**Product: mobile pallet stretch wrapping robot**

**Who and why**
- Warehouses that wrap loads too heavy, tall or scattered to take to a fixed machine.
- One operator leads it to a pallet and starts it. It then drives round the load and lays the film on its own, without rails or floor marks.

**Work**
- Loads up to 2,200 mm high, from 600 × 600 mm, on pallets 144 mm high. The film must also catch the pallet.
- Film pull adjustable up to 100 N.
- At least 40 m/min where people walk; at least 75 m/min in a fenced-off place.
- 30 pallets of 15 laps on one charge, with an overnight recharge.

**Must fit**
- Film rolls 500 mm wide, on cores 76 mm in bore and 510 mm long; up to 250 mm across and 18 kg.
- Mains lead with a 230 V, 16 A appliance connector.

**Size and mass**
- At most 2.0 m long and 2.85 m high.
- Passes a door 0.8 m wide; anything wider comes off with hand tools.
- Needs no more than 1.5 m of free floor round the load.
- At most 400 kg.

**Surroundings**
- Dry halls with level concrete floors.

**Safety**
- EN 415-6.
- It stops when it touches a person, and presses with no more than 400 N.
- Nothing that comes down may crush a foot.
- It can be pushed aside when too flat to drive.

**Business**
- 120 a year.
- A mid-priced machine: cost matters, but so do uptime and repair on site.
- The maker is a packaging machinery firm with machining, sheet metal, welding and assembly. Suppliers offer casting, moulding, forming of plastics, extrusion, springs, coating, electronics and standard drives.

# The design

Sizes are in mm. x runs forward from the chassis' rear face, y toward the load, z up from the floor.

## What the film and the floor ask

- **Lift.** The film band spans 110 to 610 with the carriage down, so it laps a 144 pallet by 34. A stroke of 1,650 takes its top edge to 2,260.
- **Traction.** With rolling resistance taken as 3 %, (350 + 18) kg × 9.81 × 0.03 = 108 N. Film pull adds 100 N, so 208 N in all.
- **Tipping.** At the top the film pulls 100 N at 2.01 m: 201 N m toward the load. I estimate that the wheels' base reaches 0.2 m to the side at the centre of mass, so the weight resists with 350 × 9.81 × 0.2 = 690 N m.
- **Balance.** The roll hangs 454 behind the rear axle: 18 × 9.81 × 0.454 = 80 N m. Two batteries of 34 kg stand 527 ahead of it: 352 N m. They therefore go low under the hood, with the mast near the rear axle.

## Choices that set the layout

| Question | Taken | Set aside, and why |
|---|---|---|
| Following the load | A wheel on a sprung arm steers the front wheels | Powered steering with distance sensors: a third drive, and sensing that must cope with shiny film |
| Rear wheels | Outer one driven, inner one on its own axle | One rigid axle: wheels 502 apart scrub π/2 × 0.502 = 0.79 m at every corner |
| Lift | Roller chain | A 20 × 4 screw, 1.9 m long between plain bearings, whips at about 520 rpm, but 71 mm/s needs 1,065; a thicker one costs more than chain |
| Film tension | Braked rubber roller | Powered pre-stretch: another motor and its supply on the carriage, for a pull that a brake gives |
| Mast | One fixed column, 2,560 high | A folding mast: a joint in the slider tracks, though the fixed one clears 2,850 |

## Rounding a corner without hitting it

The kingpin stands 737 ahead of the rear axle and swings 50° each way. At full lock the rear axle's centre runs 737/sin 50° − 737/tan 50° = 344 inside the kingpin's path. With half the body's width, 348, that makes 692. The feeler's tyre therefore touches the load 892 from the centre line with the wheels straight. At full lock the turning centre lies 618 away, inside this stand-off, so the robot can close on a corner.

With the wheels straight, the steering spring pulls 291 N on a 125 lever. The feeler runs 300 ahead of the kingpin, so it presses with 291 × 125 / 300 = 121 N. An oil damper slows the swing. The crown's eccentric edge lets an analogue sensor read the angle, from which the board counts laps.

The kingpin runs in two flanged units. I estimate that 900 N rests on the front wheels; at friction 0.6 the side force bends the pin with 540 N × 0.208 m = 112 N m. With its 14 bore for the tiller's cable that is 81 MPa, in S355.

The tiller folds down for access. A gas spring raises it again.

## Drives against their loads

| Axis | Needed | Given |
|---|---|---|
| Traction | 208 N × 0.1 m = 21 N m | 22 N m rated, 33 peak; 0.37 kW through 10:1 |
| Lift | 48 kg × 9.81 = 471 N, with a carriage of about 30 kg | 1,370 N rated; 0.18 kW through 60:1 |
| Film | 100 N × 0.04 m = 4 N m | 5 N m electromagnetic brake |

An 08B chain breaks at about 17.8 kN, 38 times the carriage's weight. Four acetal sliders guide the carriage, 440 apart in height.

## Stopping before a person is hurt

The bumper is a 1.5 spring steel loop inside a pressure-sensitive edge. It can give nearly 230 before its foam meets the steering head, 58 more than the longest stop; a loop 50 shorter would leave less than 10. I estimate that the shorter one presses with 300 N at its full give of 178. This one is softer, so I estimate less than 300 × 228 / 178 = 384 N. That is too near 400 to count as shown: the force must be measured, and the strip made thinner if it is higher.

Both rear wheels have spring brakes, of 80 and 50 N m: 1,300 N in all, or 3.5 m/s². From 45 m/min the robot needs 0.75 × 0.05 s + 0.75²/(2 × 3.5) = 0.12 m. With skidding, the carriage up and full film pull I estimate 170. From 86 m/min it is about 560, so that speed needs a fence and a locked setting of the safety relay.

A tray hangs under the carriage with 15 of travel. One of its three switches opens with at least 7 left. At 71 mm/s the carriage runs 3.6 in the 50 ms before the brake closes, and about 4.4 in all.

## Making 120 a year

| Pieces | Material | Process, and what it asks |
|---|---|---|
| Chassis, mast, carriage, steering head | S235, 2 to 10 | Laser, brake, weld; bores reamed and seats masked after welding |
| Covers, door, button box | DC01, 1.5 to 2 | Laser and brake; bend radius about the sheet's thickness |
| Axles, spindle, rods | C45 | Turned; keyways milled |
| Kingpin, strut pins | S355 | Turned, then welded in |
| Hood | ABS, 4 | Thermoformed on a raised tool; walls lean 3°, edges rounded by 20 or more |
| Bumper loop | Spring steel, 1.5 | Laser-cut hardened strip, rolled |
| Sliders; film cones | Acetal | Milled; turned |
| Bearing cups, gearbox spacers | Aluminium 6061 | Turned, drilled in a jig |

At this volume an injection mould for a hood 955 long can't pay. A welded sheet hood would need its round corners dressed by hand.

Gearmotors, brakes, flanged bearings, wheels, chain, batteries, charger, converter, inverters and safety relay are bought. Standard three-phase motors need the 24 V to 220 V converter and lose some energy in it, but any drive supplier can replace them.

## Cables that move

Three 5 mm cables reach the carriage through a carrier of 28 radius. The tiller's cable runs through the kingpin's bore, where it only twists. Motors, bumper, steering sensor and tiller buttons have keyed plugs.

## Building and opening it

1. Weld and coat the frames; fit the steering.
2. Lay the mast down, fit the lift, and slide the finished carriage on from its foot.
3. Set the mast on two pins and bolt it down.
4. Put the traction unit in through the mast's front opening; it comes out the same way.
5. Fit axles, electrics, bumper and batteries, then covers, hood, tiller and feeler.

With the tiller held down against its gas spring, the hood lifts off after one screw.

## The brief, line by line

Where a line below says what must change, the model that follows doesn't have it yet. Those for tray, feeler arm, lift and power pack hold up its release.

- **Wrap height 2,200, film on the pallet:** lap met, 34; height met, 2,260, only if the 2,200 includes the pallet. If not, the load ends at 2,344, and stroke and mast must grow by 84. The buyer must say which.
- **Loads from 600 square:** to be tested.
- **Roll of 250 and 18 kg:** met; the 76 cones hold its 510 core, and a full roll clears the nearest guide roller by 77.
- **Film pull 100 N:** torque met, 5 / 0.04 = 125 N; heat not shown. Slipping makes up to 100 × 0.75 = 75 W, and 143 W at 86 m/min. The brake's rating for that must be had from its maker, or a larger brake fitted.
- **40 and 75 m/min:** met, 45 and 86.
- **30 pallets a charge:** to be tested. Laps of about 10 m make 4.5 km, or 100 min at 45 m/min; at 41 A for the motors and 5 A for brakes and controls that is 77 of 105 Ah. The capacity at 46 A, less than at a slow discharge, must be looked up.
- **Overnight recharge:** to be tested; 105 Ah / 15 A = 7 h plus the final stage.
- **Mains connector:** met by a 16 A inlet.
- **Length, height:** met as parked, 1,867 with a full roll, and 2,560. It is longer while the tiller is folded down or the feeler swings forward (2,223 at full lock); if the buyer wants 2,000 then too, the tiller must come off instead of folding, and the steering's lock away from the load be cut to 20°, which corner tests must confirm. A shorter feeler arm would bring the rear too near the load's corners.
- **0.8 m door:** met, 696 once the feeler's three bolts are out.
- **1.5 m of floor:** to be tested at corners; the robot is at most 1,297 across at any steering angle.
- **400 kg:** met, 350; the changes to come may add 50.
- **Contact below 400 N, foot protection, EN 415-6:** not met yet, and to be tested once changed. The bumper's give exceeds the longest stop by 58, which braking tests must confirm. A full roll reaches up to 104 beyond the tray, 110 above the floor. The tray must reach past a full roll all round, and the places of its pins and switches be worked out anew, since its weight would hang outside the present pins. 2,000 − 1,867 = 133 of length are free for it, and for the loop if the tests ask for more.
- **Pushed when too flat to drive:** not shown; rolling takes about 103 N, and the drag of the back-driven worm gear must be measured. A held button opens the travel brakes, which takes 3.7 A with the controls; there is no hand lever that could be left open, so a dead battery leaves them shut. A portable 24 V, 5 A pack must then feed the controls through a socket on the mast's front; the model has the socket, but not the pack. It plugs in where a cap otherwise links them to the batteries, so none of its current is lost there.
- **Price:** not costed.
- **Uptime, repair on site:** keyed plugs and drives that come out whole ease repair; the lives of film brake, sliders and chain are still to be worked out.

Weak spots, all still open:
- Traction has only 6 % in hand at full film pull, so ramps are out while wrapping. Rolling resistance must be measured: above 3.3 % a stronger motor is needed.
- The feeler arm's outer part has no guard. It needs a pressure-sensitive edge that stops the robot, and must yield over the whole stop at under 400 N; how is to be worked out.
- The lift has no fall catch and relies on the chain's margin. The carriage must get one that grips the mast as soon as it drops faster than the lift runs, tested with a full roll; it adds mass and cost.

design.py (build123d, millimetres) builds the pieces and their assembly, and ends with product, the parts list, where each made piece names the folder of its shop programs. Its other words: bodies: what moves as one, the first standing still; joins: how the copies of a body hold; joints: a tree, each at 0 in the pose drawn; stops: copies that meet at the end of a range; loops: pins that close a linkage; couples: gears, screws, belts and cables; followers: pushed along until they touch; rolls: how it runs on the floor; springs: their two ends; cables: drawn only; order: each copy with the way it comes from, and how far; show: about six seconds of the product at work; along: threaded on before the wire is fixed; carries: the load of its use; yearly: how many are made in a year; spec: the ratings, loads, sizes and flows of such a product; drives: what moves each axis; tools: tool points with their payload; unit: two parts of one bought reducer or screw. Part 1 of 6:

FILE: design.py
"""Mobile pallet stretch wrapping robot. x forward, y toward the load, z up; the datum is the chassis' rear face, on the floor."""

import math

from build123d import *


FRONT, REAR, LEFT, RIGHT, UP, DOWN = (1, 0, 0), (-1, 0, 0), (0, 1, 0), (0, -1, 0), (0, 0, 1), (0, 0, -1)
SIDES = ((-1, RIGHT), (1, LEFT))
CUT = Mode.SUBTRACT

# Stock thicknesses and fits
COVER_T, PANEL_T, SHEET_T, SHELF_T, WALL_T, DECK_T, PLATE_T = 1.5, 2, 3, 4, 5, 8, 10
RUN, SLIP, SEAT, WELD_GAP = 0.05, 0.02, 0.01, 0.2  # off a running shaft, off a keyed shaft, on a bearing seat, round a welded spigot
PILOT_GAP = 0.2  # round a spigot in a laser-cut hole
END_PLAY = 0.4  # behind a circlip, where the stack is welded or bought
CLINCH = {4: (5.4, 7.9, 2), 5: (6.4, 8.7, 2), 6: (8.7, 11, 4)}  # self-clinching nuts: hole, body, height
CLEAR = {3: 3.4, 4: 4.5, 5: 5.5, 6: 6.6, 8: 9, 10: 11, 12: 13.5, 16: 17.5}
PITCH = {3: 0.5, 4: 0.7, 5: 0.8, 6: 1, 8: 1.25, 10: 1.5, 12: 1.75, 16: 2}
HEXAGON = {4: (7, 2.8, 3.2), 5: (8, 3.5, 4.7), 6: (10, 4, 5.2), 8: (13, 5.3, 6.8), 10: (16, 6.4, 8.4), 12: (18, 7.5, 10.8), 16: (24, 10, 14.8)}  # across flats, head, nut
LOCK_NUT_H = {4: 5, 5: 6.2, 6: 7, 8: 9.2, 12: 14.4}
BUTTON_HEAD, CAP_HEAD = {4: (7.6, 2.2), 5: (9.5, 2.75), 6: (10.5, 3.3), 8: (14, 4.4)}, {4: 7, 6: 10, 8: 13}
CIRCLIP = {8: (7.6, 0.8, 1.5), 11: (10.5, 1, 1.8), 12: (11.5, 1, 1.8), 15: (14.3, 1, 2.2), 17: (16.2, 1, 2.3), 20: (19, 1.2, 2.6), 25: (23.9, 1.2, 3)}  # DIN 471: groove, thickness, width
KEY = {17: (5, 5, 3), 25: (8, 7, 4)}  # DIN 6885 by shaft: width, height, depth in the shaft
BEARING = {6001: (12, 17.1, 28, 8), 6203: (17, 24.4, 40, 12)}  # bore, inner ring, outside, width
BUSH_BORE, BUSH_D, BUSH_L, BUSH_RIM = 12, 14, 9, 1
UNIT_BOLTS, UNIT_FLANGE, UNIT_RING = 99, 14, (1.7, 35.8)  # bearing unit UCFL205: bolt spacing, flange, ends of the inner ring
SHAFT_D = 25
SENSOR_D, SENSOR_L, SENSOR_GAP, SENSOR_NUT_H = 12, 60, 2, 6  # M12 x 1
SWITCH_BODY, SWITCH_THREAD, SWITCH_REACH, SWITCH_STROKE = 42, 28, 45, 16  # plunger switch, set between two nuts; thread and tip are measured from its body
SENSOR_PLUG, MOTOR_PLUG = (12, 15, 42), (23, 28, 60)  # keyed round plugs M12 x 1 and M23 x 1: thread, outside, length
SOCKET_L = 10

# Chassis
HALF_WIDTH, SILL_Z, DECK_Z, SIDE_END = 315, 50, 190, 520
UNDER_DECK, FRAME_HALF = DECK_Z - DECK_T, HALF_WIDTH - SHEET_T
SKIRT_END, SKIRT_IN, SIDE_START = 270, 192, 236
NOSE_HALF, NOSE_END, WEB_Y, WEB_END, GUIDE_WALL_X = 235, 940, 180, 830, 275
AXLE_X, WHEEL_D, WHEEL_W = 113, 200, 50
AXLE_Z = WHEEL_D / 2
WHEEL_HUB, AXLE_HOLE = 60, 40
HUB_Y = WEB_Y + WALL_T + UNIT_RING[1]
AXLE_L, AXLE_KEY_L = 310, 40
AXLE_END = HUB_Y + WHEEL_HUB + 5
AXLE_KEYS = (5 + WHEEL_HUB / 2, AXLE_END)  # from the axle's outer end: wheel, gearbox
MOTOR_WINDOW = (45, 275)

# The inner wheel has an axle and a spring brake of its own, so that both rear wheels stop the robot
WHEEL_BRAKE_D, WHEEL_BRAKE_L, WHEEL_BRAKE_BOLTS, WHEEL_BRAKE_FLANGE = 150, 58, 132, 12
BRAKE_SEAT_Y, TIP_D, TIP_L, DRIVER_HOLE = WEB_Y - PLATE_T, 20, 20, 12
IDLE_KEYS = (AXLE_KEYS[0], AXLE_END - BRAKE_SEAT_Y + WHEEL_BRAKE_L / 2)  # wheel, brake

# Worm gearboxes of size 050 and their motors
WORM_CENTRES, GEAR_FLANGE, GEAR_INPUT, GEAR_SLEEVE, GEAR_BOLTS = 50, 64, 80, 92, 85
GEAR_FACE, GEAR_PILOT, GEAR_THREAD = 43.5, 70, 12  # the housing's side, from the worm's plane, with its pilot and 4 x M8
SPACER_L, SPACER_D, SPACER_BORE, SPACER_SPIGOT, SPACER_RECESS, GEAR_SEAT = GEAR_FLANGE - GEAR_FACE, 100, 44, 2.5, 3, 56  # between that side and its wall
TRACTION_RATIO, LIFT_RATIO = 10, 60
TRACTION_LEAN = 4  # forward, which keeps the motor's cowl clear of the lift shaft
MOTOR_BOX_AT, ENCODER_T = 75, 7  # the encoder is a flange between motor and gearbox
FRAME_71 = dict(flange=105, bolts=85, fins=138, length=260, cowl=102, box=94, reach=112, shaft=14, socket=(94, 26), brake=(103, 43))
FRAME_63 = dict(flange=90, bolts=75, fins=122, length=240, cowl=99, box=80, reach=104, shaft=11, socket=(86, 0), brake=(87, 38))

# Oil damper and gas spring, with eyes for 8 mm pins
DAMPER, GAS_SPRING = dict(tube=22, body=220, stroke=150, length=420), dict(tube=18, body=122, stroke=80, length=245)
STRUT_ROD, EYE_PIN, EYE_D, EYE_T, EYE_END, EYE_COLLAR = 8, 8, 16, 10, 20, 9

# Steering head
KINGPIN_X, STEER, STEER_LOCK = 850, 16, 50
FRONT_WHEEL_D, FRONT_WHEEL_W, FRONT_HUB, FRONT_AXLE_D = 125, 40, 50, 15
CHEEK_Y, CHEEK_TOP, POST_REAR, POST_FRONT = 26.5, 129, 235, 295
POST_WEB_Z = (160, 330)
CHEEK_OUT, CROWN_TOP = CHEEK_Y + DECK_T, CHEEK_TOP + PLATE_T
BRIDGE_TOP, BRIDGE_HALF, BRIDGE_L = 290, 85, 80
KINGPIN_PLAY = 1.5  # under its circlip, for the welded bridge and two cast bearing units
LEVER_R, LEVER_W, STOP_R, STOP_D, STOP_RUBBER_D, STOP_RUBBER_H = 125, 30, 80, 20, 40, 30
SENSOR_R, SENSOR_ANGLE = 70, -55
CAM_R, CAM_OFFSET, CAM_ANGLE = 72, 17, -170  # this eccentric edge crosses the steering sensor's face evenly from 5 to 45 degrees of steering
DAMPER_ARM, DAMPER_ANCHOR, KINGPIN_BORE = (-28, -88), (500, -130), 14
SPRING_Z, SPRING_D, SPRING_WIRE, SPRING_COILS, SPRING_FREE = 160, 34, 4, 85, 410
SPRING_PIN_D, SPRING_GROOVE, SPRING_ANCHOR = 12, 9, (190, 100)
CROSS_PIN_D = 16
FEELER_Z, FEELER_TUBE, FEELER_BLOCK, FEELER_BLOCK_H, FEELER_RISE = 220, 30, 40, 70, 100
FEELER_D, FEELER_W, FEELER_RIM, FEELER_HUB, FEELER_AXLE_D = 260, 85, 100, 75, 20
FEELER_STEM = 5 + FEELER_HUB + 10 + FEELER_RISE + FEELER_BLOCK_H  # the wheel hangs under the arm: at its lowest it runs on a pallet's boards, 100 to 144 high
ARM_ROOT = ((POST_REAR + POST_FRONT) / 2, CHEEK_OUT + DECK_T)
ARM_INNER_L, ARM_BACK = 325, 28  # the arm is cranked back, out of the room that the bumper needs to give
ARM_OUTER_L, ARM_BEND, ARM_TILT = 458, 52, 12  # the feeler runs 300 ahead of the kingpin and 760 out, so that the rear clears the load's corners by 120 or more

# Tiller
TILLER_LEAN, TILLER_L, TILLER_W, TILLER_DEEP = 26, 655, 50, 30
TILLER_PIVOT, TILLER_OFFSET, TILLER_START, TILLER_SWING = (270, 405), 20, 42, 100  # the tube lies in front of its pivot
TILLER_FOOT_Y, TILLER_TONGUE, STOP_PIN_R, HORN_L, TILLER_GROMMET_T = TILLER_W / 2 - PANEL_T, 120, 42, 54, 5
GAS_ARM, GAS_ANGLE, GAS_ANCHOR = 48, 36, (262, 208)  # 19 N m against the 12 of the folded tiller's weight
BOSS_D, BOSS_L = 20, 10
BOX_TILT, BOX_HALF, BOX_DEEP, BOX_TOP, BOX_LOW = 17, 50, 32, 28, -62
BOX_MITRE = 90 - TILLER_LEAN - BOX_TILT
TILLER_END = TILLER_L - BOX_DEEP / math.cos(math.radians(BOX_MITRE))
BAR_D, BAR_L, GRIP_D, BAR_AT, BUTTON_X, BUTTON_DEEP = 22, 105, 29, (8, -3), -14.5, 37
RELEASE_AT = (4, -38)  # under the left grip: the wheels' brakes are open only as long as this button is held

# Bumper
BUMPER_GAP, BRACKET_L, BRACKET_Z, BUMPER_Z, STRIP_H, RUBBER_H, RUBBER_T = 25, 55, (48, 184), 108, 108, 120, 13
BRACKET_X, STRIP_Y = SIDE_END + BUMPER_GAP, HALF_WIDTH - SHELF_T
BUMPER_LOOP = [(612, STRIP_Y, 80), (900, 356, 1100), (1388, 234.5, 252)]  # corners of one half of the strip, with their radii
ROD_Y, ROD_Z, BUMPER_SWITCH_Z = 283, (68, 156), 126
STRIP_T = 1.5
RUBBER_START, EDGE_H, EDGE_DEPTH = BRACKET_X + BRACKET_L + 2, 25, (3, 9)  # the contact strip in the rubber trips at a touch from any side
BUMPER_TRAVEL, ROD_SHOULDER_D, ROD_PLAY, ROD_END_D = 12, 16, 0.25, 11
BUMPER_SPRING = dict(wire=1.5, outer=20.5, active_coils=3.5, free_length=33, fitted_length=BUMPER_GAP - BUSH_RIM)

# Hood and flap
HOOD_L, HOOD_LOW, HOOD_TOP, HOOD_EDGE, HOOD_REAR_R, NOSE_R, HOOD_T, TRIM_R = 955, 192, 700, 20, 24, 200, 4, 6
HOOD_DRAFT = 3  # the walls lean in, so that the shell comes off its forming tool
TRIM_BEVEL = 45  # the shell stands on its rim to be trimmed, and the cutter meets its walls at this slant
HOOD_NOTCH, HOOD_NOTCH_END, HOOD_GAP = 175, 312, 3  # on the door's side the hood lifts straight past controls and hinge; the mast's apron fills the notch
HOOD_SCREW_AT, HOOD_LUG = (303, -80), 30
HANDLE_X, HANDLE_Z, HANDLE_L, HANDLE_H, HANDLE_RIM = 489, 620, 178, 80, 15
FLAP_HALF, FLAP_HINGE_X, FLAP_HINGE_Y, FLAP_RISE, FLAP_R, HINGE_RISE = 240, 712, 185, 5, 190, 11
FLAP_LOW, HINGE_RAIL_W = 420, 40
HATCH_X, HATCH_HALF, HATCH_LOW = 770, FLAP_HALF - 15, FLAP_LOW + 15  # under the flap
ARCH_X, ARCH_Y, ARCH_TOP = 615, 195, 265  # at full lock the feeler arm swings in under the hood's left front corner
FOOT_L, FOOT_W, FOOT_H, FOOT_PIN, HOOD_PIN_D = 60, 50, 40, 30, 12

# Mast
MAST_REAR, MAST_FRONT, MAST_HALF, HEIGHT, CAP_H, CAP_R, MAST_LOW = -87, 288, 115, 2560, 38, 20, 62
RAIL, CHANNEL = 30, 31
BODY_REAR, CHANNEL_Y, MAST_TOP, MAST_FOOT = MAST_REAR + RAIL + CHANNEL, MAST_HALF - RAIL, HEIGHT - CAP_H, DECK_Z + PLATE_T
RECESS_X = BODY_REAR + 2 * SHEET_T
PANEL_X, COVER_W, COVER_Z, COVER_PITCH = 136, 296, (1722, 2530), 86
BULKHEAD_Z, CABLE_WAY, SERVICE_TOP, SERVICE_HALF = (715, 1695), (195, 275, 75), 690, 92  # both drive units go in and out through the service opening
LASHING_Y, LASHING_L, LASHING_W, LASHING_WIRE, SADDLE_D = 84, 32, 48, 6, 16  # two folding rings, by which the tall mast is strapped for transport
MAST_FOOT_X, MAST_FOOT_HALF, MAST_BOLT_Y, MAST_PIN_HOLE = (20, 335), 165, 140, 13

# Lift
STROKE, LIFT_Z, CHAIN_X, CHAIN_Y = 1650, 355, -42, -38
CHAIN_PITCH, CHAIN_ROLLER, CHAIN_INSIDE, CHAIN_W, CHAIN_H, CHAIN_LINKS = 12.7, 8.51, 7.75, 17, 11.8, 340  # 08B-1
TEETH, TOOTH_W, SPROCKET_L, IDLER_W = 15, 7.2, 28, 18
SPROCKET_R = CHAIN_PITCH / 2 / math.sin(math.pi / TEETH)
CHAIN_SPAN = (CHAIN_LINKS - TEETH) / 2 * CHAIN_PITCH
IDLER_Z = LIFT_Z + CHAIN_SPAN
LIFT_GEAR_X = RECESS_X + SHEET_T + GEAR_FLANGE
LIFT_SHAFT_X = CHAIN_X + TOOTH_W / 2 - SPROCKET_L - 5
LIFT_KEYS = ((5 + SPROCKET_L / 2 + 1.5, 20), (LIFT_GEAR_X - LIFT_SHAFT_X, 40))  # place along the shaft, length
ANCHOR_Z, ANCHOR_H, ANCHOR_W, LUG_T = 560, 80, 40, 8
BUFFER_D, BUFFER_H, BUFFER_STUD, BUFFER_X, STOP_L = 25, 20, 18, -48, 42
CHAIN_PIN, LUG_LINKS = 4.45, (144, 149)  # the pins that hold the carriage, counted down from the idler
TENSION_BLOCK, LUG_Z, GUARD_X, GUARD_Y, GUARD_H = (30, 40, 60), 2480, -76, 3, 116
CARRIER_X, CARRIER_Y, CARRIER_TOP, CARRIER_W, CARRIER_H, CARRIER_PITCH = -58, 15, 1530, 36, 18, 26
CARRIER_RETURN, CARRIER_END, CARRIER_LOW, CARRIER_EXIT = 71, 568, 490, (1615, 1585, 1555)
CARRIER_BRACKET = CARRIER_X - CARRIER_W / 2 - 3

# Door and keypad
DOOR_Z, DOOR_H, DOOR_DEEP, DOOR_LAP = 735, 950, 15, 20
DOOR_HALF = MAST_FRONT - PANEL_X
LOCK_X, LOCK_Y, HINGE_Y, HINGE_D, HINGE_L, HINGE_OUT, HINGE_PIN, DOOR_SWING = -110, (40, 910), (36, 914), 12, 56, 8, 14, 110
LOCK_GRIP = DOOR_DEEP + SHEET_T + 0.2
RESET_Y, STOP_Y, SWITCH_Y, SPARE_Y, BUTTON_HOLE = 485, 395, 177, 287, 22.5
KEYPAD_Y, KEYPAD_W, KEYPAD_H, FOIL_T = 712, 166, 312, 1
KNOBS = [(50, 100), (50, 36), (-28, -27), (11, -27), (50, -27)]
KEYS = [(28 * k, -65) for k in range(-2, 3)] + [(56 * k, -86) for k in range(-1, 2)]
KEY_LAMPS, CHARGE_LAMPS = [(28 * k + side * 7, -51) for k in range(-2, 1) for side in (-1, 1)], [(-62, 68 + 8 * k) for k in range(8)]
LAMPS = KEY_LAMPS + CHARGE_LAMPS
DISPLAY, DISPLAY_SIZE, KEY_CAP = (-56, -6), (13, 19), 13
BOARD_W, BOARD_H, BOARD_T, BOARD_GAP = 150, 270, 1.6, 10
BOARD_HOLES = [(side * 69, y) for side in (-1, 1) for y in (-128, -40, 128)] + [(0, y) for y in (-108, 0, 108)]
BOARD_PLUGS, PLUG_POLES, PLUG_PITCH = [(0, -122), (0, 122)], 14, 5.08

# Carriage, at the foot of its stroke
CARRIAGE_REAR, CARRIAGE_FRONT, CARRIAGE_TOP, CARRIAGE_LOW, CARRIAGE_IN, CARRIAGE_OUT, CARRIAGE_TAB = -157, -29, 690, 100, 119, 158, -105
BACK_X = CARRIAGE_REAR + PLATE_T
BEAM_LOW, TAB_Z, TAB_X = 592, (116, 392, 674), (-144, -42)
SHELF_Z, SHELF_REAR, SHELF_FAR, SHELF_LIP = 90, -390, 225, 24
TRAY_TOP, TRAY_TRAVEL, TRAY_INSET, TRAY_PIN_PLAY, TRAY_THREAD = 52, 15, 12, 0.6, 10  # a foot under the shelf lifts this tray first
TRAY_PIN_AT = [(-128, -80), (-128, 195), (-295, 150), (-340, 12)]
TRAY_SWITCH_AT = [(-240, 30), (-170, 196), (-124, -45)]  # however the tray tips, one of them opens with 7 of travel left
SLIDER_Z, SLIDER_H, SLIDER_R, SLIDER_PLAY, SLIDER_THREAD, SHIM_T = (175, 615), 70, 6, 1, 22, 1
HEAD_Z, HEAD_LIP, HOUSING_REAR, HOUSING_Y, HOUSING_TOP = 650, 22, -305, (53, 225), 705
ROLL, ROLL_D, FILM_H, CORE_D, CORE_WALL, CORE_L = (-341, -125), 200, 500, 76, 6, 510
SPINDLE_D, SPINDLE_TOP, CONE_D, CONE_RIM, COLLAR_D, COLLAR_H = 20, 685, 94, 12, 36, 36
FILM_Z = SHELF_Z + 3 + CONE_RIM
ROLLER, ROLLER_D, ROLLER_Z, ROLLER_TUBE = (-210, 135), 80, (100, 628), 70  # film on a core of 500 to 520 stays on the rubber, and 15 under the housing
JOURNAL_D, JOURNAL_KEY, KEY_BELOW, CUP_D, CUP_H, CUP_BORE, CUP_BOLTS, BRAKE_H = 17, 12, 8, 84, 18, 34, 72, 40
CUP_SEAT, CUP_SPIGOT, CUP_FLOAT = 46, 1.5, 2  # the upper bearing locates the roller and the lower one floats
BEARING_CUP, FLOATING_CUP = (BEARING[6203][2] - SEAT, BEARING[6203][3]), (BEARING[6203][2] + SLIP, BEARING[6203][3] + 2 * CUP_FLOAT)  # seat, depth
MAGNET_H, AIR_GAP, SLEEVE_BORE = 24, 0.2, 17.5  # shims on the sleeve set the gap
MAGNET_SPIGOT = 2  # the cup's spigot stops short of it, so that the screws clamp the head plate
GUIDES, GUIDE_D, GUIDE_GAP = [(-270, 81), (-270, 189)], 32, 8
SHADE_X, SHADE_TOP, SHADE_END = (-143, -72), 720, 260

# Batteries and electrics
BATTERY, BATTERY_X, BATTERY_Y, BATTERY_POSTS = (330, 172, 235), 640, 92.2, 130
PARTITION_X, PARTITION_HALF, PARTITION_TOP = 455, 270, 425
CONVERTER, CHARGER, INVERTER = (240, 160, 80), (130, 190, 65), (72, 142, 120)
CABINET_Y, CABINET_Z, CABINET_W, DIN_RAIL_Z, INVERTER_Z = MAST_HALF - 12, (790, 1630), 240, 1000, 1320
DISTRIBUTOR, DISTRIBUTOR_X, PORTS, PORT_PITCH = (28, 150, 18), 352, 6, 20
RAIL_SIZES = [(36, 85, 75), (45, 77, 90), (67.5, 99, 114), (80, 55, 50)]  # breaker, contactor, safety relay, terminal row
INLET_BARREL, INLET_BOX_SIZE, GLAND_DEEP = (34, 26), (54, 84, 34), 18
LEAD_GLAND, EARTH_GLAND, GLAND_THREAD = (16, 7, 20, 25), (12, 3, 15, 21), 8  # thread, cable, across flats, height
LEAD_X, LEAD_Y, LEAD_RISE = 425, -207, 20  # the mains lead runs this far above the deck, round the batteries and behind the partition


# ---------------------------------------------------------------- places

def at(point, way=UP, spin=0):
    """A place whose z axis points that way."""
    return Plane(point, x_dir=LEFT if way[0] else FRONT, z_dir=way).location * Rot(0, 0, spin)


def around(place, circle, count=4, start=45):
    return [place * Rot(0, 0, start + 360 / count * k) * Pos(circle / 2, 0) for k in range(count)]


def polar(radius, angle):
    return radius * math.cos(math.radians(angle)), radius * math.sin(math.radians(angle))


def facing(a, b):
    """The two places, each turned so that its x axis points to the other."""
    return [Plane(this.position, x_dir=that.position - this.position, z_dir=Plane(this).z_dir).location for this, that in ((a, b), (b, a))]


def motor_socket(frame):
    return Pos(*frame["socket"], -MOTOR_BOX_AT - frame["box"] / 2) * OVER


def knee(angle):
    """A turn to the right about an axis that leans, so that what follows it rises."""
    return Rot(-ARM_TILT, 0, 0) * Rot(0, 0, -angle) * Rot(ARM_TILT, 0, 0)


def lean(z, inset=0):
    """How far the hood's wall, or a face that is inset from it, stands in from the lower edge at this height."""
    return (z - HOOD_LOW) * math.tan(math.radians(HOOD_DRAFT)) + inset / math.cos(math.radians(HOOD_DRAFT))


def trimmed(point, way):
    """The plane that is square to the cutter, for a cut through the wall of the hood that looks this way."""
    return Plane(at(point, way, 180 * (way in (LEFT, REAR))) * Rot(-HOOD_DRAFT - TRIM_BEVEL, 0, 0))


HERE, OVER = Location(), Rot(180, 0, 0)
STEERING = Pos(KINGPIN_X, 0) * Rot(0, 0, STEER)
TILLER_IN_HEAD = Pos(TILLER_PIVOT[0], 0, TILLER_PIVOT[1]) * Rot(0, -TILLER_LEAN, 0)
TILLER = STEERING * TILLER_IN_HEAD
TILLER_TUBE = TILLER * Pos(TILLER_OFFSET, 0)
BOX = TILLER_TUBE * Pos(0, 0, TILLER_L) * Rot(0, TILLER_LEAN + BOX_TILT, 0)
ARM_FLANGE = STEERING * Pos(*ARM_ROOT, FEELER_Z)
INNER_ARM = ARM_FLANGE * Rot(0, 0, 90 + ARM_BACK)
OUTER_ARM = INNER_ARM * Pos(ARM_INNER_L, 0) * knee(ARM_BEND)
FEELER = Plane((OUTER_ARM * Pos(ARM_OUTER_L, 0)).position, x_dir=Plane(OUTER_ARM).x_dir.cross(Vector(UP))).location * Pos(0, FEELER_BLOCK / 2, FEELER_BLOCK_H / 2)
INNER_CUTS = (Vector(polar(1, -ARM_BACK)), Plane(knee(ARM_BEND / 2)).x_dir)  # square to the two ends of each tube
OUTER_CUTS = (Plane(knee(-ARM_BEND / 2)).x_dir, Plane(OUTER_ARM.inverse() * FEELER).y_dir)
AXLE, IDLE_AXLE = at((AXLE_X, -AXLE_END, AXLE_Z), LEFT), at((AXLE_X, AXLE_END, AXLE_Z), RIGHT)
WHEEL_BRAKE, PILOT_BUSH = at((AXLE_X, BRAKE_SEAT_Y, AXLE_Z), RIGHT), at((AXLE_X, GEAR_SLEEVE / 2, AXLE_Z), RIGHT)
TRACTION_GEAR = at((AXLE_X, GEAR_FLANGE, AXLE_Z), LEFT, 180 + TRACTION_LEAN)
LIFT_GEAR = at((RECESS_X + SHEET_T, CHAIN_Y, LIFT_Z), REAR, 180)
MOTOR_ON_GEAR = at((-WORM_CENTRES, GEAR_INPUT, -GEAR_FLANGE), RIGHT)
ENCODERS = [gear * MOTOR_ON_GEAR * Rot(0, 0, turn) for gear, turn in ((TRACTION_GEAR, 180), (LIFT_GEAR, 270))]
TRACTION_MOTOR, LIFT_MOTOR = (encoder * Pos(0, 0, -ENCODER_T) for encoder in ENCODERS)
GEAR_HOLES = around(Pos(0, 0, -SPACER_L), GEAR_BOLTS)
MOTOR_PLUGS = [TRACTION_MOTOR * motor_socket(FRAME_71), LIFT_MOTOR * motor_socket(FRAME_63)]
LIFT_SHAFT, CHAIN, IDLER = (at((x, CHAIN_Y, z), FRONT, 90) for x, z in ((LIFT_SHAFT_X, LIFT_Z), (CHAIN_X, LIFT_Z), (CHAIN_X, IDLER_Z)))
DOOR = at((PANEL_X, -MAST_HALF - DOOR_DEEP, DOOR_Z), RIGHT)
KEYPAD = DOOR * Pos(0, KEYPAD_Y)
BOARD = KEYPAD * Pos(0, 0, -PANEL_T - BOARD_GAP)
DOOR_HINGES = [Pos(MAST_FRONT + HINGE_OUT, -MAST_HALF - 3, DOOR_Z + y) for y in HINGE_Y]
LOCKS = [DOOR * Pos(LOCK_X, y) for y in LOCK_Y]
BUTTONS = [DOOR * Pos(0, RESET_Y), DOOR * Pos(0, STOP_Y), *(BOX * Pos(BUTTON_X, s * 16, BOX_TOP) for s, _ in SIDES)]
RELEASE_BUTTON = BOX * at((RELEASE_AT[0], BOX_HALF, RELEASE_AT[1]), LEFT)
MAIN_SWITCH = DOOR * Pos(0, SWITCH_Y)
NOSE = Pos(HOOD_L, 0, HOOD_LOW) * Rot(0, -HOOD_DRAFT, 0)
HANDLE_CUTS = [trimmed((HANDLE_X, s * (HALF_WIDTH - lean(HANDLE_Z, HOOD_T / 2)), HANDLE_Z), way) for s, way in SIDES]
HATCH_CUT = trimmed((HOOD_L - lean(HATCH_LOW), 0, HATCH_LOW), FRONT)
HATCH_H = HATCH_CUT.to_local_coords(Vector(HATCH_X, 0, HOOD_TOP)).Y
HANDLE_WINDOW = (HANDLE_L / 2 - HANDLE_RIM, polar(HANDLE_H / 2 - HANDLE_RIM + HOOD_T / 2, TRIM_BEVEL)[0])  # half its length and height, as the cutter sees it
ARCH_CUTS = [trimmed((HOOD_L - lean(ARCH_TOP), ARCH_Y, ARCH_TOP), FRONT), trimmed((ARCH_X, HALF_WIDTH - lean(ARCH_TOP), ARCH_TOP), LEFT)]
FLAP_HINGES = [Pos(FLAP_HINGE_X, s * FLAP_HINGE_Y, HOOD_TOP + HINGE_RISE) for s, _ in SIDES]
BEARING_UNITS = [at((AXLE_X, -WEB_Y - WALL_T, AXLE_Z), RIGHT), at((KINGPIN_X, 0, DECK_Z), UP, 90), at((KINGPIN_X, 0, BRIDGE_TOP), UP, 90), at((AXLE_X, WEB_Y + WALL_T, AXLE_Z), LEFT)]
UNIT_GRUB = at((0, -SHAFT_D / 2 - 6 + SLIP / 2, UNIT_RING[1] - 4.5), RIGHT)
STOP_ANGLE = STEER_LOCK + math.degrees(math.asin((LEVER_W + STOP_RUBBER_D) / 2 / STOP_R))
STOP_POSTS = [Pos(KINGPIN_X, 0, DECK_Z) * Pos(*polar(STOP_R, 90 + s * STOP_ANGLE)) * OVER for s, _ in SIDES]
SPRING_PINS = [at((*SPRING_ANCHOR, UNDER_DECK), DOWN), STEERING * Pos(0, LEVER_R, CROWN_TOP)]
SPRING_ENDS = [Vector(pin.position.X, pin.position.Y, SPRING_Z) for pin in SPRING_PINS]
SPRING_WAY = (SPRING_ENDS[1] - SPRING_ENDS[0]).normalized()
SPRING_HOOK = (SPRING_GROOVE + SPRING_WIRE + RUN) / 2  # from a pin's axis to the middle of the wire behind it
SPRING_L = (SPRING_ENDS[1] - SPRING_ENDS[0]).length + 2 * SPRING_HOOK
STOP_PIN = (TILLER_IN_HEAD * Rot(0, TILLER_SWING, 0) * Pos(STOP_PIN_R, 0, 0)).position
CROSS_PINS = [(STOP_PIN.X, STOP_PIN.Z), (275, 230), (130, 100)]
DAMPER_PINS = [Pos(*DAMPER_ANCHOR, CROWN_TOP), STEERING * Pos(*DAMPER_ARM, CROWN_TOP), STEERING * at((GAS_ANCHOR[0], -CHEEK_OUT, GAS_ANCHOR[1]), RIGHT)]
GAS_PIN, GAS_COLLAR = TILLER * Rot(0, -GAS_ANGLE, 0) * at((GAS_ARM, -TILLER_FOOT_Y, 0), RIGHT), EYE_COLLAR + CHEEK_OUT - TILLER_FOOT_Y
EYES = [pin * Pos(0, 0, EYE_COLLAR + EYE_T / 2) for pin in DAMPER_PINS] + [GAS_PIN * Pos(0, 0, GAS_COLLAR + EYE_T / 2)]
(DAMPER_TUBE, DAMPER_ROD), (GAS_ROD, GAS_TUBE) = facing(*EYES[:2]), facing(*EYES[2:])
FRONT_AXLE, TILLER_PIN = STEERING * at((0, 0, FRONT_WHEEL_D / 2), LEFT), TILLER * at((0, 0, 0), LEFT)
DRIVE_WHEEL, IDLE_WHEEL = (axle * Pos(0, 0, 5) for axle in (AXLE, IDLE_AXLE))
FEELER_AXLE, FEELER_WHEEL = FEELER * Pos(0, 0, -FEELER_STEM), FEELER * Pos(0, 0, 5 - FEELER_STEM)
FEELER_KNOB = FEELER * at(((FEELER_AXLE_D - RUN) / 2 + 16, 0, -FEELER_BLOCK_H / 2), FRONT)
HANDLE_BAR = at((BAR_AT[0], 0, BAR_AT[1]), LEFT)
GRIPS = [BOX * at((BAR_AT[0], s * (BOX_HALF + 3), BAR_AT[1]), way) for s, way in SIDES]
TILLER_BUSHES = [TILLER * at((0, s * TILLER_W / 2, 0), way) for s, way in SIDES]
FRONT_WHEELS = [STEERING * at((0, s * CHEEK_OUT, FRONT_WHEEL_D / 2), way) for s, way in SIDES]
HOOD_FEET = [at((300, s * (HALF_WIDTH - lean(DECK_Z, HOOD_T)), DECK_Z), UP, s * 90) for s, _ in SIDES] + [at((HOOD_L - lean(DECK_Z, HOOD_T), 70, DECK_Z))]
HOOD_PINS = [foot * Pos(-FOOT_PIN, 0) for foot in HOOD_FEET]
HANDLES = [at((HANDLE_X, s * (HALF_WIDTH - lean(HANDLE_Z)), HANDLE_Z), way, 90 + s * 90) * Rot(-HOOD_DRAFT, 0, 0) for s, way in SIDES]
BUMPER_RODS = [at((BRACKET_X, s * ROD_Y, z), REAR) for s, _ in SIDES for z in ROD_Z]
BUMPER_SWITCHES = [at((BRACKET_X - SWITCH_REACH, s * ROD_Y, BUMPER_SWITCH_Z), FRONT) for s, _ in SIDES]
EDGE_LEAD = Pos(RUBBER_START + 6, STRIP_Y + sum(EDGE_DEPTH) / 2, BUMPER_Z + EDGE_H / 2)
TRAY_PINS, TRAY_SWITCHES = [Pos(*spot, TRAY_TOP) for spot in TRAY_PIN_AT], [at((*spot, TRAY_TOP + SWITCH_REACH), DOWN) for spot in TRAY_SWITCH_AT]
TRAY_SOCKET = at((BACK_X + SHELF_T, -102, 190), REAR)
SENSORS = [Pos(KINGPIN_X, 0, CROWN_TOP + SENSOR_GAP) * Pos(*polar(SENSOR_R, SENSOR_ANGLE)), *(at((CHAIN_X + LUG_T / 2 + SENSOR_GAP, CHAIN_Y - 14, ANCHOR_Z + z), FRONT) for z in (0, STROKE))]
BUFFERS = [at((BUFFER_X, CHAIN_Y, ANCHOR_Z + z + s * (ANCHOR_H / 2 + BUFFER_H)), way) for z, s, way in ((0, -1, UP), (STROKE, 1, DOWN))]
SLIDERS = [at((BODY_REAR - CHANNEL / 2, s * (CARRIAGE_IN - SHIM_T), z), way) for s, way in SIDES for z in SLIDER_Z]
CUPS = [Pos(*ROLLER, z - CUP_H) for z in (SHELF_Z - SHELF_T, HEAD_Z)]
GUIDE_PINS = [at((*guide, z), way) for guide in GUIDES for z, way in ((SHELF_Z, UP), (HEAD_Z, DOWN))]
ROLLER_BEARINGS = [cup * Pos(0, 0, CUP_H + CUP_SPIGOT - BEARING[6203][3] - play) for cup, play in zip(CUPS, (CUP_FLOAT, 0))]
GUIDE_BEARINGS = [pin * Pos(0, 0, GUIDE_GAP) for pin in GUIDE_PINS]
BRAKE = Pos(*ROLLER, HEAD_Z + SHELF_T)
ROLL_CONES = [Pos(*ROLL, FILM_Z - CONE_RIM), Pos(*ROLL, FILM_Z + CORE_L + CONE_RIM) * OVER]
COLLAR = Pos(*ROLL, FILM_Z + CORE_L + CONE_RIM + 0.5)
BATTERIES = [at((BATTERY_X, s * BATTERY_Y, DECK_Z), UP, 90 + s * 90) for s, _ in SIDES]
BATTERY_TOP = DECK_Z + BATTERY[2]
BATTERY_ANGLES = [at((BATTERY_X, s * (BATTERY_Y + BATTERY[1] / 2), DECK_Z), UP, s * 90) for s, _ in SIDES]
BATTERY_PINS = [Pos(BATTERY_X + a * x, b * y, DECK_Z) for x, y, sides in ((BATTERY_POSTS, 0, (1,)), (BATTERY[0] / 2 + HOOD_PIN_D / 2 + 2, 130, (-1, 1))) for a in (-1, 1) for b in sides]
MAST_PINS = [Pos(x, s * MAST_BOLT_Y, DECK_Z) for x, (s, _) in zip((230, 110), SIDES)]
LOCATING_PINS = HOOD_PINS + BATTERY_PINS + MAST_PINS
CONVERTER_AT, CHARGER_AT, FUSE_AT = (at((PARTITION_X, y, z), REAR, 180) for y, z in ((-115, 330), (165, 320), (50, 350)))
INLET_BRACKET = at((850, -150, DECK_Z))  # on the side that the parked steering swings away from
INLET = INLET_BRACKET * at((SHEET_T, 0, 280), FRONT)
INLET_BOX = INLET * Pos(0, 0, -SHEET_T)
GLAND_HOLES = [at((x, -INLET_BOX_SIZE[1] / 2, -GLAND_DEEP), RIGHT) for x in (12, -14)]
GLANDS = [INLET_BOX * hole for hole in GLAND_HOLES]
LEAD_GROMMETS = [INLET_BRACKET * at((-GLAND_DEEP, -35, LEAD_RISE), RIGHT), at((PARTITION_X + SHEET_T, LEAD_Y, DECK_Z + LEAD_RISE), FRONT)]
LEAD_CLIPS = [at((x, LEAD_Y, DECK_Z), UP, 180) for x in (765, 505)] + [at((LEAD_X, y, DECK_Z), UP, 90) for y in (-130, 0)]
CABINET = at((PANEL_X, CABINET_Y - PANEL_T, 0), RIGHT)
INVERTERS = [CABINET * Pos(s * 60, INVERTER_Z) for s, _ in SIDES]
DIN_RAIL = CABINET * Pos(0, DIN_RAIL_Z)
RAIL_DEVICES = [DIN_RAIL * Pos(sum(w for w, _, _ in RAIL_SIZES[:k]) + size[0] / 2 - sum(w for w, _, _ in RAIL_SIZES) / 2, 0) for k, size in enumerate(RAIL_SIZES)]
DISTRIBUTOR_AT = Pos(DISTRIBUTOR_X, 0, DECK_Z)
DISTRIBUTOR_PORTS = [Pos(0, (k - (PORTS - 1) / 2) * PORT_PITCH, DISTRIBUTOR[2]) for k in range(PORTS)]
CHASSIS_PLUGS = [DISTRIBUTOR_AT * port for port in DISTRIBUTOR_PORTS]
PHOTOCELL = Pos(sum(SHADE_X) / 2, SHADE_END - 40, SHADE_TOP - SHEET_T)
LOOM_HOLES = [Pos(430, s * 250, DECK_Z) for s, _ in SIDES] + [Pos(374, 160, DECK_Z)]
GROMMETS = [at((RECESS_X, CARRIER_Y, z), REAR) for z in CARRIER_EXIT] + [at((sum(SHADE_X) / 2, CARRIAGE_IN, CARRIAGE_TOP + 10), RIGHT)]
CABLE_CLIPS = [DOOR * Pos(54, y, -PANEL_T) * OVER for y in (STOP_Y, RESET_Y, KEYPAD_Y - 162, KEYPAD_Y + 163, STOP_Y - 80, STOP_Y - 55, KEYPAD_Y + 188)]
CARRIAGE_CLIP, SHELF_CLIP = at((BACK_X - 3, -60, CARRIAGE_TOP), UP, 90), at((CARRIAGE_REAR - 6, 75, SHELF_Z), UP, 90)
DECK_CLIP, WEB_CLIP = at((870, 150, DECK_Z), UP, 90), at((POST_FRONT - WALL_T, 0, 290), REAR, 90)
BRAKE_CLIP = at((300, WEB_Y, AXLE_Z), RIGHT)
EARTH_POINTS = [CABINET * Pos(-6, CABINET_Z[0] + 40), INLET_BRACKET * at((0, 0, 140), REAR, 180)]
BUZZER = at((RECESS_X, 43, 1660), REAR)
PACK_SOCKET = at((MAST_FRONT, 88, 1180), FRONT)  # high enough for the hood to lift off below it
LASHING_RINGS = [at((MAST_FRONT, s * LASHING_Y, COVER_Z[0]), FRONT) for s, _ in SIDES]

# Screws, each by the face that its head bears on
SKIRT_SCREWS = [place for s, way in SIDES for z in (68, 172) for place in (at((SKIRT_END - 16, s * HALF_WIDTH, z), way), at((0, s * 225, z), REAR))]
UNIT_BOLT_PLACES = [unit * Pos(s * UNIT_BOLTS / 2, 0, -wall) * OVER for unit, wall in zip(BEARING_UNITS, (WALL_T, DECK_T, WALL_T, WALL_T)) for s, _ in SIDES]
TRACTION_SCREWS, LIFT_SCREWS = around(TRACTION_GEAR * Pos(0, 0, WALL_T), GEAR_BOLTS), around(LIFT_GEAR * Pos(0, 0, SHEET_T), GEAR_BOLTS)
WHEEL_BRAKE_HOLES = around(OVER, WHEEL_BRAKE_BOLTS, 3, 270)
WHEEL_BRAKE_SCREWS = [WHEEL_BRAKE * hole * Pos(0, 0, PLATE_T + WALL_T) for hole in WHEEL_BRAKE_HOLES]
MAST_BOLTS = [Pos(x, s * MAST_BOLT_Y, MAST_FOOT) for s, _ in SIDES for x in (45, 170, 295)]
HOOD_SCREW, CLIP_HOLE = Pos(*HOOD_SCREW_AT, HOOD_TOP), Pos(0, 10, 2)
DISTRIBUTOR_HOLES = [Pos(0, s * (DISTRIBUTOR[1] / 2 - 8), DISTRIBUTOR[2]) for s, _ in SIDES]
DISTRIBUTOR_SCREWS = [DISTRIBUTOR_AT * hole for hole in DISTRIBUTOR_HOLES]
TRAY_SCREWS = [pin * Pos(0, 0, -SHEET_T) * OVER for pin in TRAY_PINS]
COVER_SCREWS = [at((PANEL_X + k * COVER_PITCH, -MAST_HALF - COVER_T, z), RIGHT) for k, z in (*((k - 1.5, COVER_Z[0] + 13) for k in range(4)), (0, COVER_Z[1] - 18))]
LASHING_HOLES = [Pos(s * 11, LASHING_L - 10, SHEET_T) for s, _ in SIDES]
LASHING_SCREWS = [ring * hole for ring in LASHING_RINGS for hole in LASHING_HOLES]
ARM_BOLTS = [at((ARM_ROOT[0] + x, ARM_ROOT[1], FEELER_Z + z), LEFT) for x, z in ((-16, 32), (16, 32), (0, -32))]
BOX_SCREWS = [at((-BOX_DEEP, s * (BOX_HALF - 10), BOX_LOW + 14), REAR) for s, _ in SIDES]
STRIP_SCREWS = [at((BRACKET_X + 30, s * HALF_WIDTH, BUMPER_Z + 44 * k), way) for s, way in SIDES for k in (-1, 0, 1)]
ROD_SCREWS = [rod * Pos(0, 0, -SHELF_T) * OVER for rod in BUMPER_RODS]
HANDLE_HOLES = [Pos(k * (HANDLE_L / 2 - 9), s * (HANDLE_H / 2 - 6.5), 3) for k in (-1, 0, 1) for s, _ in SIDES]
LEAF_HOLES = [Pos(20, s * 15) for s, _ in SIDES]
HOOD_LEAF_SCREWS, FLAP_LEAF_SCREWS = ([hinge * Rot(0, 0, turn) * hole * Pos(0, 0, rise - HINGE_RISE) * OVER for hinge in FLAP_HINGES for hole in LEAF_HOLES]
                                      for turn, rise in ((180, -HOOD_T - SHEET_T), (0, FLAP_RISE - COVER_T)))
SLIDER_HOLES = [Pos(-2.5, s * 20) for s, _ in SIDES]
SLIDER_SCREWS = [slider * hole * Pos(0, 0, SHIM_T + SHEET_T) for slider in SLIDERS for hole in SLIDER_HOLES]
SIDE_COVER_SCREWS = [at((x, s * (CARRIAGE_OUT + COVER_T), z), way) for s, way in SIDES for x in TAB_X for z in TAB_Z] + [at((-121, -CARRIAGE_OUT - COVER_T, SHELF_Z - 15), RIGHT)]
PLUGS = [at((-66, -CARRIAGE_OUT - COVER_T, 497), RIGHT), at((-52, -138, CARRIAGE_TOP + SHEET_T))]
ANCHOR_BOLTS = [at((BACK_X, CHAIN_Y, ANCHOR_Z + s * 20), REAR) for s, _ in SIDES]
CARRIER_SCREWS = [at((RECESS_X - 6, CARRIER_Y + 22, CARRIER_TOP - 15), REAR), at((BACK_X, CARRIER_RETURN - 21, CARRIER_END - 15), REAR)]
HEAD_BOLTS = [at((CARRIAGE_REAR - SHELF_T, y, CARRIAGE_TOP - 12), REAR) for y in (76, 104)]
CUP_HOLES = around(OVER, CUP_BOLTS)
CUP_SCREWS, BRAKE_SCREWS = around(Pos(*ROLLER, SHELF_Z), CUP_BOLTS), around(BRAKE * Pos(0, 0, 3), CUP_BOLTS)
GUIDE_SCREWS = [pin * Pos(0, 0, -SHELF_T) * OVER for pin in GUIDE_PINS]
SPINDLE_BOLT = at((*ROLL, SHELF_Z - SHELF_T - DECK_T), DOWN)
HOUSING_SCREWS = [at((-182, y, HEAD_Z + SHELF_T - 15), way) for y, (_, way) in zip(HOUSING_Y, SIDES)]
PHOTOCELL_SCREWS = [PHOTOCELL * Pos(s * 16, -s * 16, SHEET_T) for s, _ in SIDES]
GUARD_SCREWS = [at((RECESS_X - COVER_T, GUARD_Y + 14, LIFT_Z + s * 44), REAR) for s, _ in SIDES]
TENSION_SCREW = Pos(RECESS_X + SHEET_T + TENSION_BLOCK[0] / 2, CHAIN_Y, LUG_Z + PLATE_T)
ANGLE_HOLES = [Pos(34, s * 70, SHEET_T) for s, _ in SIDES]
ANGLE_BOLTS = [angle * hole for angle in BATTERY_ANGLES for hole in ANGLE_HOLES]
CABINET_SCREWS = [CABINET * Pos(s * (CABINET_W / 2 - 15), z) for s, _ in SIDES for z in (CABINET_Z[0] + 15, CABINET_Z[1] - 15)]
CONVERTER_HOLES, CHARGER_HOLES = ([Pos(a * (size[0] / 2 + 8), b * (size[1] / 2 - 20), 2) for a in (-1, 1) for b in (-1, 1)] for size in (CONVERTER, CHARGER))
FUSE_HOLES, INLET_HOLES, INVERTER_HOLES = ([Pos(0, s * y, 2) for s, _ in SIDES] for y in (52, 34, INVERTER[1] / 2 + 8))
RAIL_HOLES = [Pos(s * 108, 0, 1) for s, _ in SIDES]
PARTITION_SCREWS = [unit * hole for unit, pattern in ((CONVERTER_AT, CONVERTER_HOLES), (CHARGER_AT, CHARGER_HOLES), (FUSE_AT, FUSE_HOLES)) for hole in pattern]
DEVICE_SCREWS = [unit * hole for unit in INVERTERS for hole in INVERTER_HOLES] + [DIN_RAIL * hole for hole in RAIL_HOLES]
PIN_LEAF_HOLES = [at((-1, 15, -z), FRONT) for z in (7, 21)]
EYE_LEAF_HOLES = [at((-HINGE_OUT - PANEL_T, -2.5, z), REAR) for z in (7, 21)]
DOOR_HINGE_SCREWS = [hinge * hole for leaf in (PIN_LEAF_HOLES, EYE_LEAF_HOLES) for hinge in DOOR_HINGES for hole in leaf]
SWITCH_HOLES = [Pos(a * 24, b * 24, 3) for a in (-1, 1) for b in (-1, 1)]


# ---------------------------------------------------------------- features

def outline(plane, *corners):
    """A closed sketch through corners (u, v), or (u, v, radius) where one is rounded."""
    with BuildSketch(plane) as sketch:
        with BuildLine():
            Polyline(*[corner[:2] for corner in corners], close=True)
        make_face()
        for u, v, radius in (corner for corner in corners if len(corner) > 2):
            fillet(sketch.vertices().sort_by_distance((u, v))[0], radius)
    return sketch.sketch


def folded(plane, t, *corners, grow=0):
    """The section of a sheet, t thick, that lies to the left of the line through corners. A third number is a bend's inside radius, else t."""
    points = [Vector(*corner[:2]) for corner in corners]
    ways = [(b - a).normalized() for a, b in zip(points, points[1:])]
    lefts = [Vector(-way.Y, way.X) for way in ways]
    with BuildSketch(plane) as sketch:
        with BuildLine():
            for depth in (-grow, t + grow):
                last = points[0] + lefts[0] * depth
                for corner, point, a, b, left, next_left in zip(corners[1:], points[1:], ways, ways[1:], lefts, lefts[1:]):
                    radius = (corner[2] if len(corner) > 2 else t) + (t if a.cross(b).Z > 0 else 0)
                    setback = radius * math.tan(math.radians(a.get_angle(b)) / 2)
                    start, end = point - a * setback + left * depth, point + b * setback + next_left * depth
                    Line(last, start)
                    TangentArc(start, end, tangent=a)
                    last = end
                Line(last, points[-1] + lefts[-1] * depth)
            for point, left in ((points[0], lefts[0]), (points[-1], lefts[-1])):
                Line(point - left * grow, point + left * (t + grow))
        make_face()
    return sketch.sketch


def stepped(*steps):
    """Half the section of a turned piece that stands on z = 0, from (diameter, length) of each step."""
    corners, z = [(0, 0)], 0
    for d, length in steps:
        corners += [(d / 2, z), (d / 2, z + length)]
        z += length
    return outline(Plane.XZ, *corners, (0, z))


def box_tube(plane, w, h, wall):
    with BuildSketch(plane) as sketch:
        RectangleRounded(w, h, 1.5 * wall)
        RectangleRounded(w - 2 * wall, h - 2 * wall, wall / 2, mode=CUT)
    return sketch.sketch


def block(xs, ys, zs, mode=Mode.ADD):
    with Locations((min(xs), min(ys), min(zs))):
        Box(*(abs(b - a) for a, b in (xs, ys, zs)), align=Align.MIN, mode=mode)

def rod(d, z0, z1, place=HERE, mode=Mode.ADD):
    with Locations(place * Pos(0, 0, (z0 + z1) / 2)):
        Cylinder(d / 2, abs(z1 - z0), mode=mode)


def holes(d, places, depth=30):
    """A hole from each place, the way that a screw goes in."""
    with Locations(*places):
        Cylinder(d / 2, depth, align=(Align.CENTER, Align.CENTER, Align.MAX), mode=CUT)


def window(plane, us, vs, radius, depth):
    extrude(outline(plane, *[(us[i], vs[j], radius) for i, j in ((0, 0), (1, 0), (1, 1), (0, 1))]), depth, both=True, mode=CUT)


def chamfer_ends(piece, size):
    rims = piece.edges().filter_by(GeomType.CIRCLE).group_by(Axis.Z)
    chamfer(rims[0] + rims[-1], size)


def circlip_groove(d, z, way=1):
    """The groove for a circlip whose bearing face lies at z."""
    floor, t, _ = CIRCLIP[d]
    revolve(outline(Plane.XZ, (floor / 2, z), (d, z), (d, z + way * (t + 0.1)), (floor / 2, z + way * (t + 0.1))), Axis.Z, mode=CUT)


def key_place(d, z):
    return Pos(d / 2 - KEY[d][2], 0, z) * Rot(0, 90, 0)


def key_outline(place, d, length):
    with BuildSketch(place) as sketch:
        SlotOverall(length, KEY[d][0])
    return sketch.sketch


def keyway(d, z, length):
    extrude(key_outline(key_place(d, z), d, length), d, mode=CUT)


def keyed_bore(d, z0, z1):
    w, h, sunk = KEY[d]
    rod(d, z0, z1, mode=CUT)
    block((0, d / 2 + h - sunk + 0.3), (-w / 2, w / 2), (z0, z1), CUT)


def hexagon(across, z):
    with BuildSketch(Plane.XY.offset(z)) as sketch:
        RegularPolygon(across / 2, 6, major_radius=False)
    return sketch.sketch


def mirrored(piece):
    with BuildPart() as other:
        add(mirror(piece, Plane.XZ, mode=Mode.PRIVATE))
    return other.part


# ---------------------------------------------------------------- chassis

def make_deck():
    half = [(SHEET_T, FRAME_HALF, 3), (AXLE_X - 65, FRAME_HALF), (AXLE_X - 65, HUB_Y - 3, 6), (AXLE_X + 65, HUB_Y - 3, 6), (AXLE_X + 65, FRAME_HALF),
            (SIDE_END, FRAME_HALF, 10), (SIDE_END, NOSE_HALF, 20), (NOSE_END - 70, NOSE_HALF, 40), (NOSE_END, NOSE_HALF - 110, 40)]
    with BuildPart() as deck:
        extrude(outline(Plane.XY.offset(UNDER_DECK), *half, *[(x, -y, *r) for x, y, *r in half[::-1]]), DECK_T, dir=UP)
        window(Plane.XY.offset(DECK_Z), MOTOR_WINDOW, (-GEAR_FLANGE, GEAR_FLANGE), 8, DECK_T)
        holes(AXLE_HOLE, BEARING_UNITS[1:2])
        holes(CLEAR[12], UNIT_BOLT_PLACES[2:4] + MAST_BOLTS)
        holes(8, ANGLE_BOLTS + [Pos(BATTERY_X, 0, DECK_Z)])
        holes(10, [Pos(*tuple(place.position)[:2], DECK_Z) for place in LOCATING_PINS + STOP_POSTS + SPRING_PINS[:1]])
        holes(SENSOR_D, [SENSORS[0] * Pos(0, 0, SENSOR_L)])
        holes(20, LOOM_HOLES)
        holes(4, DISTRIBUTOR_SCREWS + [clip * CLIP_HOLE for clip in (DECK_CLIP, *LEAD_CLIPS)])
    return deck.part


def make_rear_wall():
    with BuildPart() as wall:
        block((SHEET_T, SHEET_T + WALL_T), (-SKIRT_IN - 55, SKIRT_IN + 55), (SILL_Z, UNDER_DECK))
        holes(5, SKIRT_SCREWS)
    return wall.part


def make_web():
    with BuildPart() as web:
        extrude(outline(Plane.XZ, (SHEET_T + WALL_T, SILL_Z), (SIDE_END, SILL_Z, 40), (WEB_END, UNDER_DECK - 35, 15), (WEB_END, UNDER_DECK), (SHEET_T + WALL_T, UNDER_DECK)), WALL_T / 2, both=True)
        holes(AXLE_HOLE, [at((AXLE_X, -WALL_T, AXLE_Z), RIGHT)])
        holes(CLEAR[12], [at((AXLE_X + s * UNIT_BOLTS / 2, -WALL_T, AXLE_Z), RIGHT) for s, _ in SIDES])
        for d, places in ((CLEAR[6], WHEEL_BRAKE_SCREWS), (DRIVER_HOLE, TRACTION_SCREWS), (4, [BRAKE_CLIP * CLIP_HOLE])):  # used on the left side only
            holes(d, [at((place.position.X, -WALL_T, place.position.Z), RIGHT) for place in places])
    return web.part


def make_right_side():
    with BuildPart() as side:
        extrude(folded(Plane.XY.offset(SILL_Z), WALL_T, (SIDE_START, -FRAME_HALF), (SIDE_END, -FRAME_HALF), (SIDE_END, -WEB_Y - WALL_T)), UNDER_DECK - SILL_Z, dir=UP)
        holes(5, SKIRT_SCREWS)
        holes(BUSH_D, [place * OVER for place in BUMPER_RODS], 40)
        holes(SENSOR_D + 0.5, [place * OVER for place in BUMPER_SWITCHES])
    return side.part


def make_left_side():
    return mirrored(make_right_side())


def make_guide_wall():
    with BuildPart() as wall:
        block((0, WALL_T), (WEB_Y + WALL_T, FRAME_HALF - WALL_T), (SILL_Z, UNDER_DECK))
        holes(BUSH_D, [at((0, ROD_Y, z), REAR) for z in ROD_Z])
    return wall.part


def make_gearbox_wall():
    with BuildPart() as wall:
        extrude(outline(Plane.XZ.offset(-GEAR_FLANGE), (SHEET_T + WALL_T, SILL_Z), (AXLE_X + 60, SILL_Z, 20), (AXLE_X + 130, UNDER_DECK), (SHEET_T + WALL_T, UNDER_DECK)), WALL_T, dir=LEFT)
        holes(CLEAR[8], TRACTION_SCREWS)
        holes(GEAR_SEAT, [TRACTION_GEAR * Pos(0, 0, WALL_T)])
    return wall.part


def make_brake_seat():
    with BuildPart() as seat:  # the heads of the bearing unit's bolts lie in it, behind the brake, and can't turn
        block((-WHEEL_BRAKE_D / 2, WHEEL_BRAKE_D / 2), (SILL_Z - AXLE_Z, UNDER_DECK - AXLE_Z), (-PLATE_T, 0))
        holes(AXLE_HOLE, [HERE])
        holes(CLEAR[6], [hole * OVER for hole in WHEEL_BRAKE_HOLES])
        holes(DRIVER_HOLE, [WHEEL_BRAKE.inverse() * screw * OVER for screw in TRACTION_SCREWS], WEB_Y)
        with BuildSketch():
            with GridLocations(UNIT_BOLTS, 0, 2, 1):
                RegularPolygon(HEXAGON[12][0] / 2 + 0.3, 6, major_radius=False)
        extrude(amount=-PLATE_T, mode=CUT)
    return seat.part


def make_skirt():
    with BuildPart() as skirt:
        extrude(folded(Plane.XY.offset(SILL_Z), SHEET_T, (0, -SKIRT_IN), (0, -HALF_WIDTH), (SKIRT_END, -HALF_WIDTH)), DECK_Z - SILL_Z, dir=UP)
        holes(CLEAR[5], SKIRT_SCREWS)
    return skirt.part


def make_steering_bridge():
    h = BRIDGE_TOP - DECK_Z
    with BuildPart() as bridge:
        extrude(folded(Plane.YZ, WALL_T, (BRIDGE_HALF, -h), (BRIDGE_HALF, 0), (-BRIDGE_HALF, 0), (-BRIDGE_HALF, -h)), BRIDGE_L / 2, both=True)
        holes(AXLE_HOLE, [HERE])
        holes(CLEAR[12], [Pos(0, s * UNIT_BOLTS / 2) for s, _ in SIDES])
    return bridge.part


def make_partition():
    x, h = PARTITION_X + SHEET_T, PARTITION_TOP - DECK_Z
    with BuildPart() as partition:
        extrude(folded(Plane.XY.offset(DECK_Z), SHEET_T, (x - 100, -PARTITION_HALF), (x, -PARTITION_HALF), (x, PARTITION_HALF), (x - 100, PARTITION_HALF)), h, dir=UP)
        extrude(outline(Plane.XZ, (x - 100, DECK_Z + 30), (x - 30, PARTITION_TOP), (x - 100, PARTITION_TOP)), PARTITION_HALF, both=True, mode=CUT)
        holes(CLEAR[5], PARTITION_SCREWS)
        holes(14, LEAD_GROMMETS[1:])
    return partition.part


def make_inlet_bracket():
    with BuildPart() as bracket:
        extrude(folded(Plane.XY, SHEET_T, (-33, -35), (SHEET_T, -35), (SHEET_T, 35), (-33, 35)), 330, dir=UP)
        holes(CLEAR[5], [INLET_BRACKET.inverse() * INLET * hole for hole in INLET_HOLES])
        holes(CLINCH[4][0], [INLET_BRACKET.inverse() * EARTH_POINTS[1]])
        holes(INLET_BARREL[0] + 1, [INLET_BRACKET.inverse() * INLET])
        holes(14, [INLET_BRACKET.inverse() * LEAD_GROMMETS[0]])
    return bracket.part


def make_battery_angle():
    with BuildPart() as angle:
        extrude(folded(Plane.XZ, SHEET_T, (0, 45), (0, 0), (52, 0)), 100, both=True)
        for hole in ANGLE_HOLES:
            window(Plane(hole), (-8, 8), (-4.5, 4.5), 4, SHEET_T)
    return angle.part


def make_battery_clamp():
    with BuildPart() as clamp:
        extrude(folded(Plane.XZ, SHEET_T, (-25, 20), (-25, 0), (25, 0), (25, 20)), BATTERY_Y + 70, both=True)
        holes(CLEAR[8], [OVER])
    return clamp.part


def make_locating_pin():
    with BuildPart() as pin:  # plug-welded from under the deck
        revolve(stepped((10 - WELD_GAP, DECK_T - 2), (HOOD_PIN_D, 25)), Axis.Z)
        chamfer(pin.edges().sort_by(Axis.Z)[-1], 3)
    return pin.part


def make_stop_post():
    with BuildPart() as post:
        revolve(stepped((10 - WELD_GAP, DECK_T - 2), (STOP_D, UNDER_DECK - CHEEK_TOP - 2)), Axis.Z)
        chamfer_ends(post, 0.5)
    return post.part


def make_stop_rubber():
    return make_ring(STOP_D, STOP_RUBBER_D, STOP_RUBBER_H)


def make_damper_lug():
    x, y = DAMPER_ANCHOR
    with BuildPart() as lug:
        extrude(outline(Plane.XY.offset(CHEEK_TOP), (x - 30, -WEB_Y), (x + 30, -WEB_Y), (x + 12, y + 15, 12), (x - 12, y + 15, 12)), PLATE_T, dir=UP)
        holes(10, DAMPER_PINS[:1])
    return lug.part
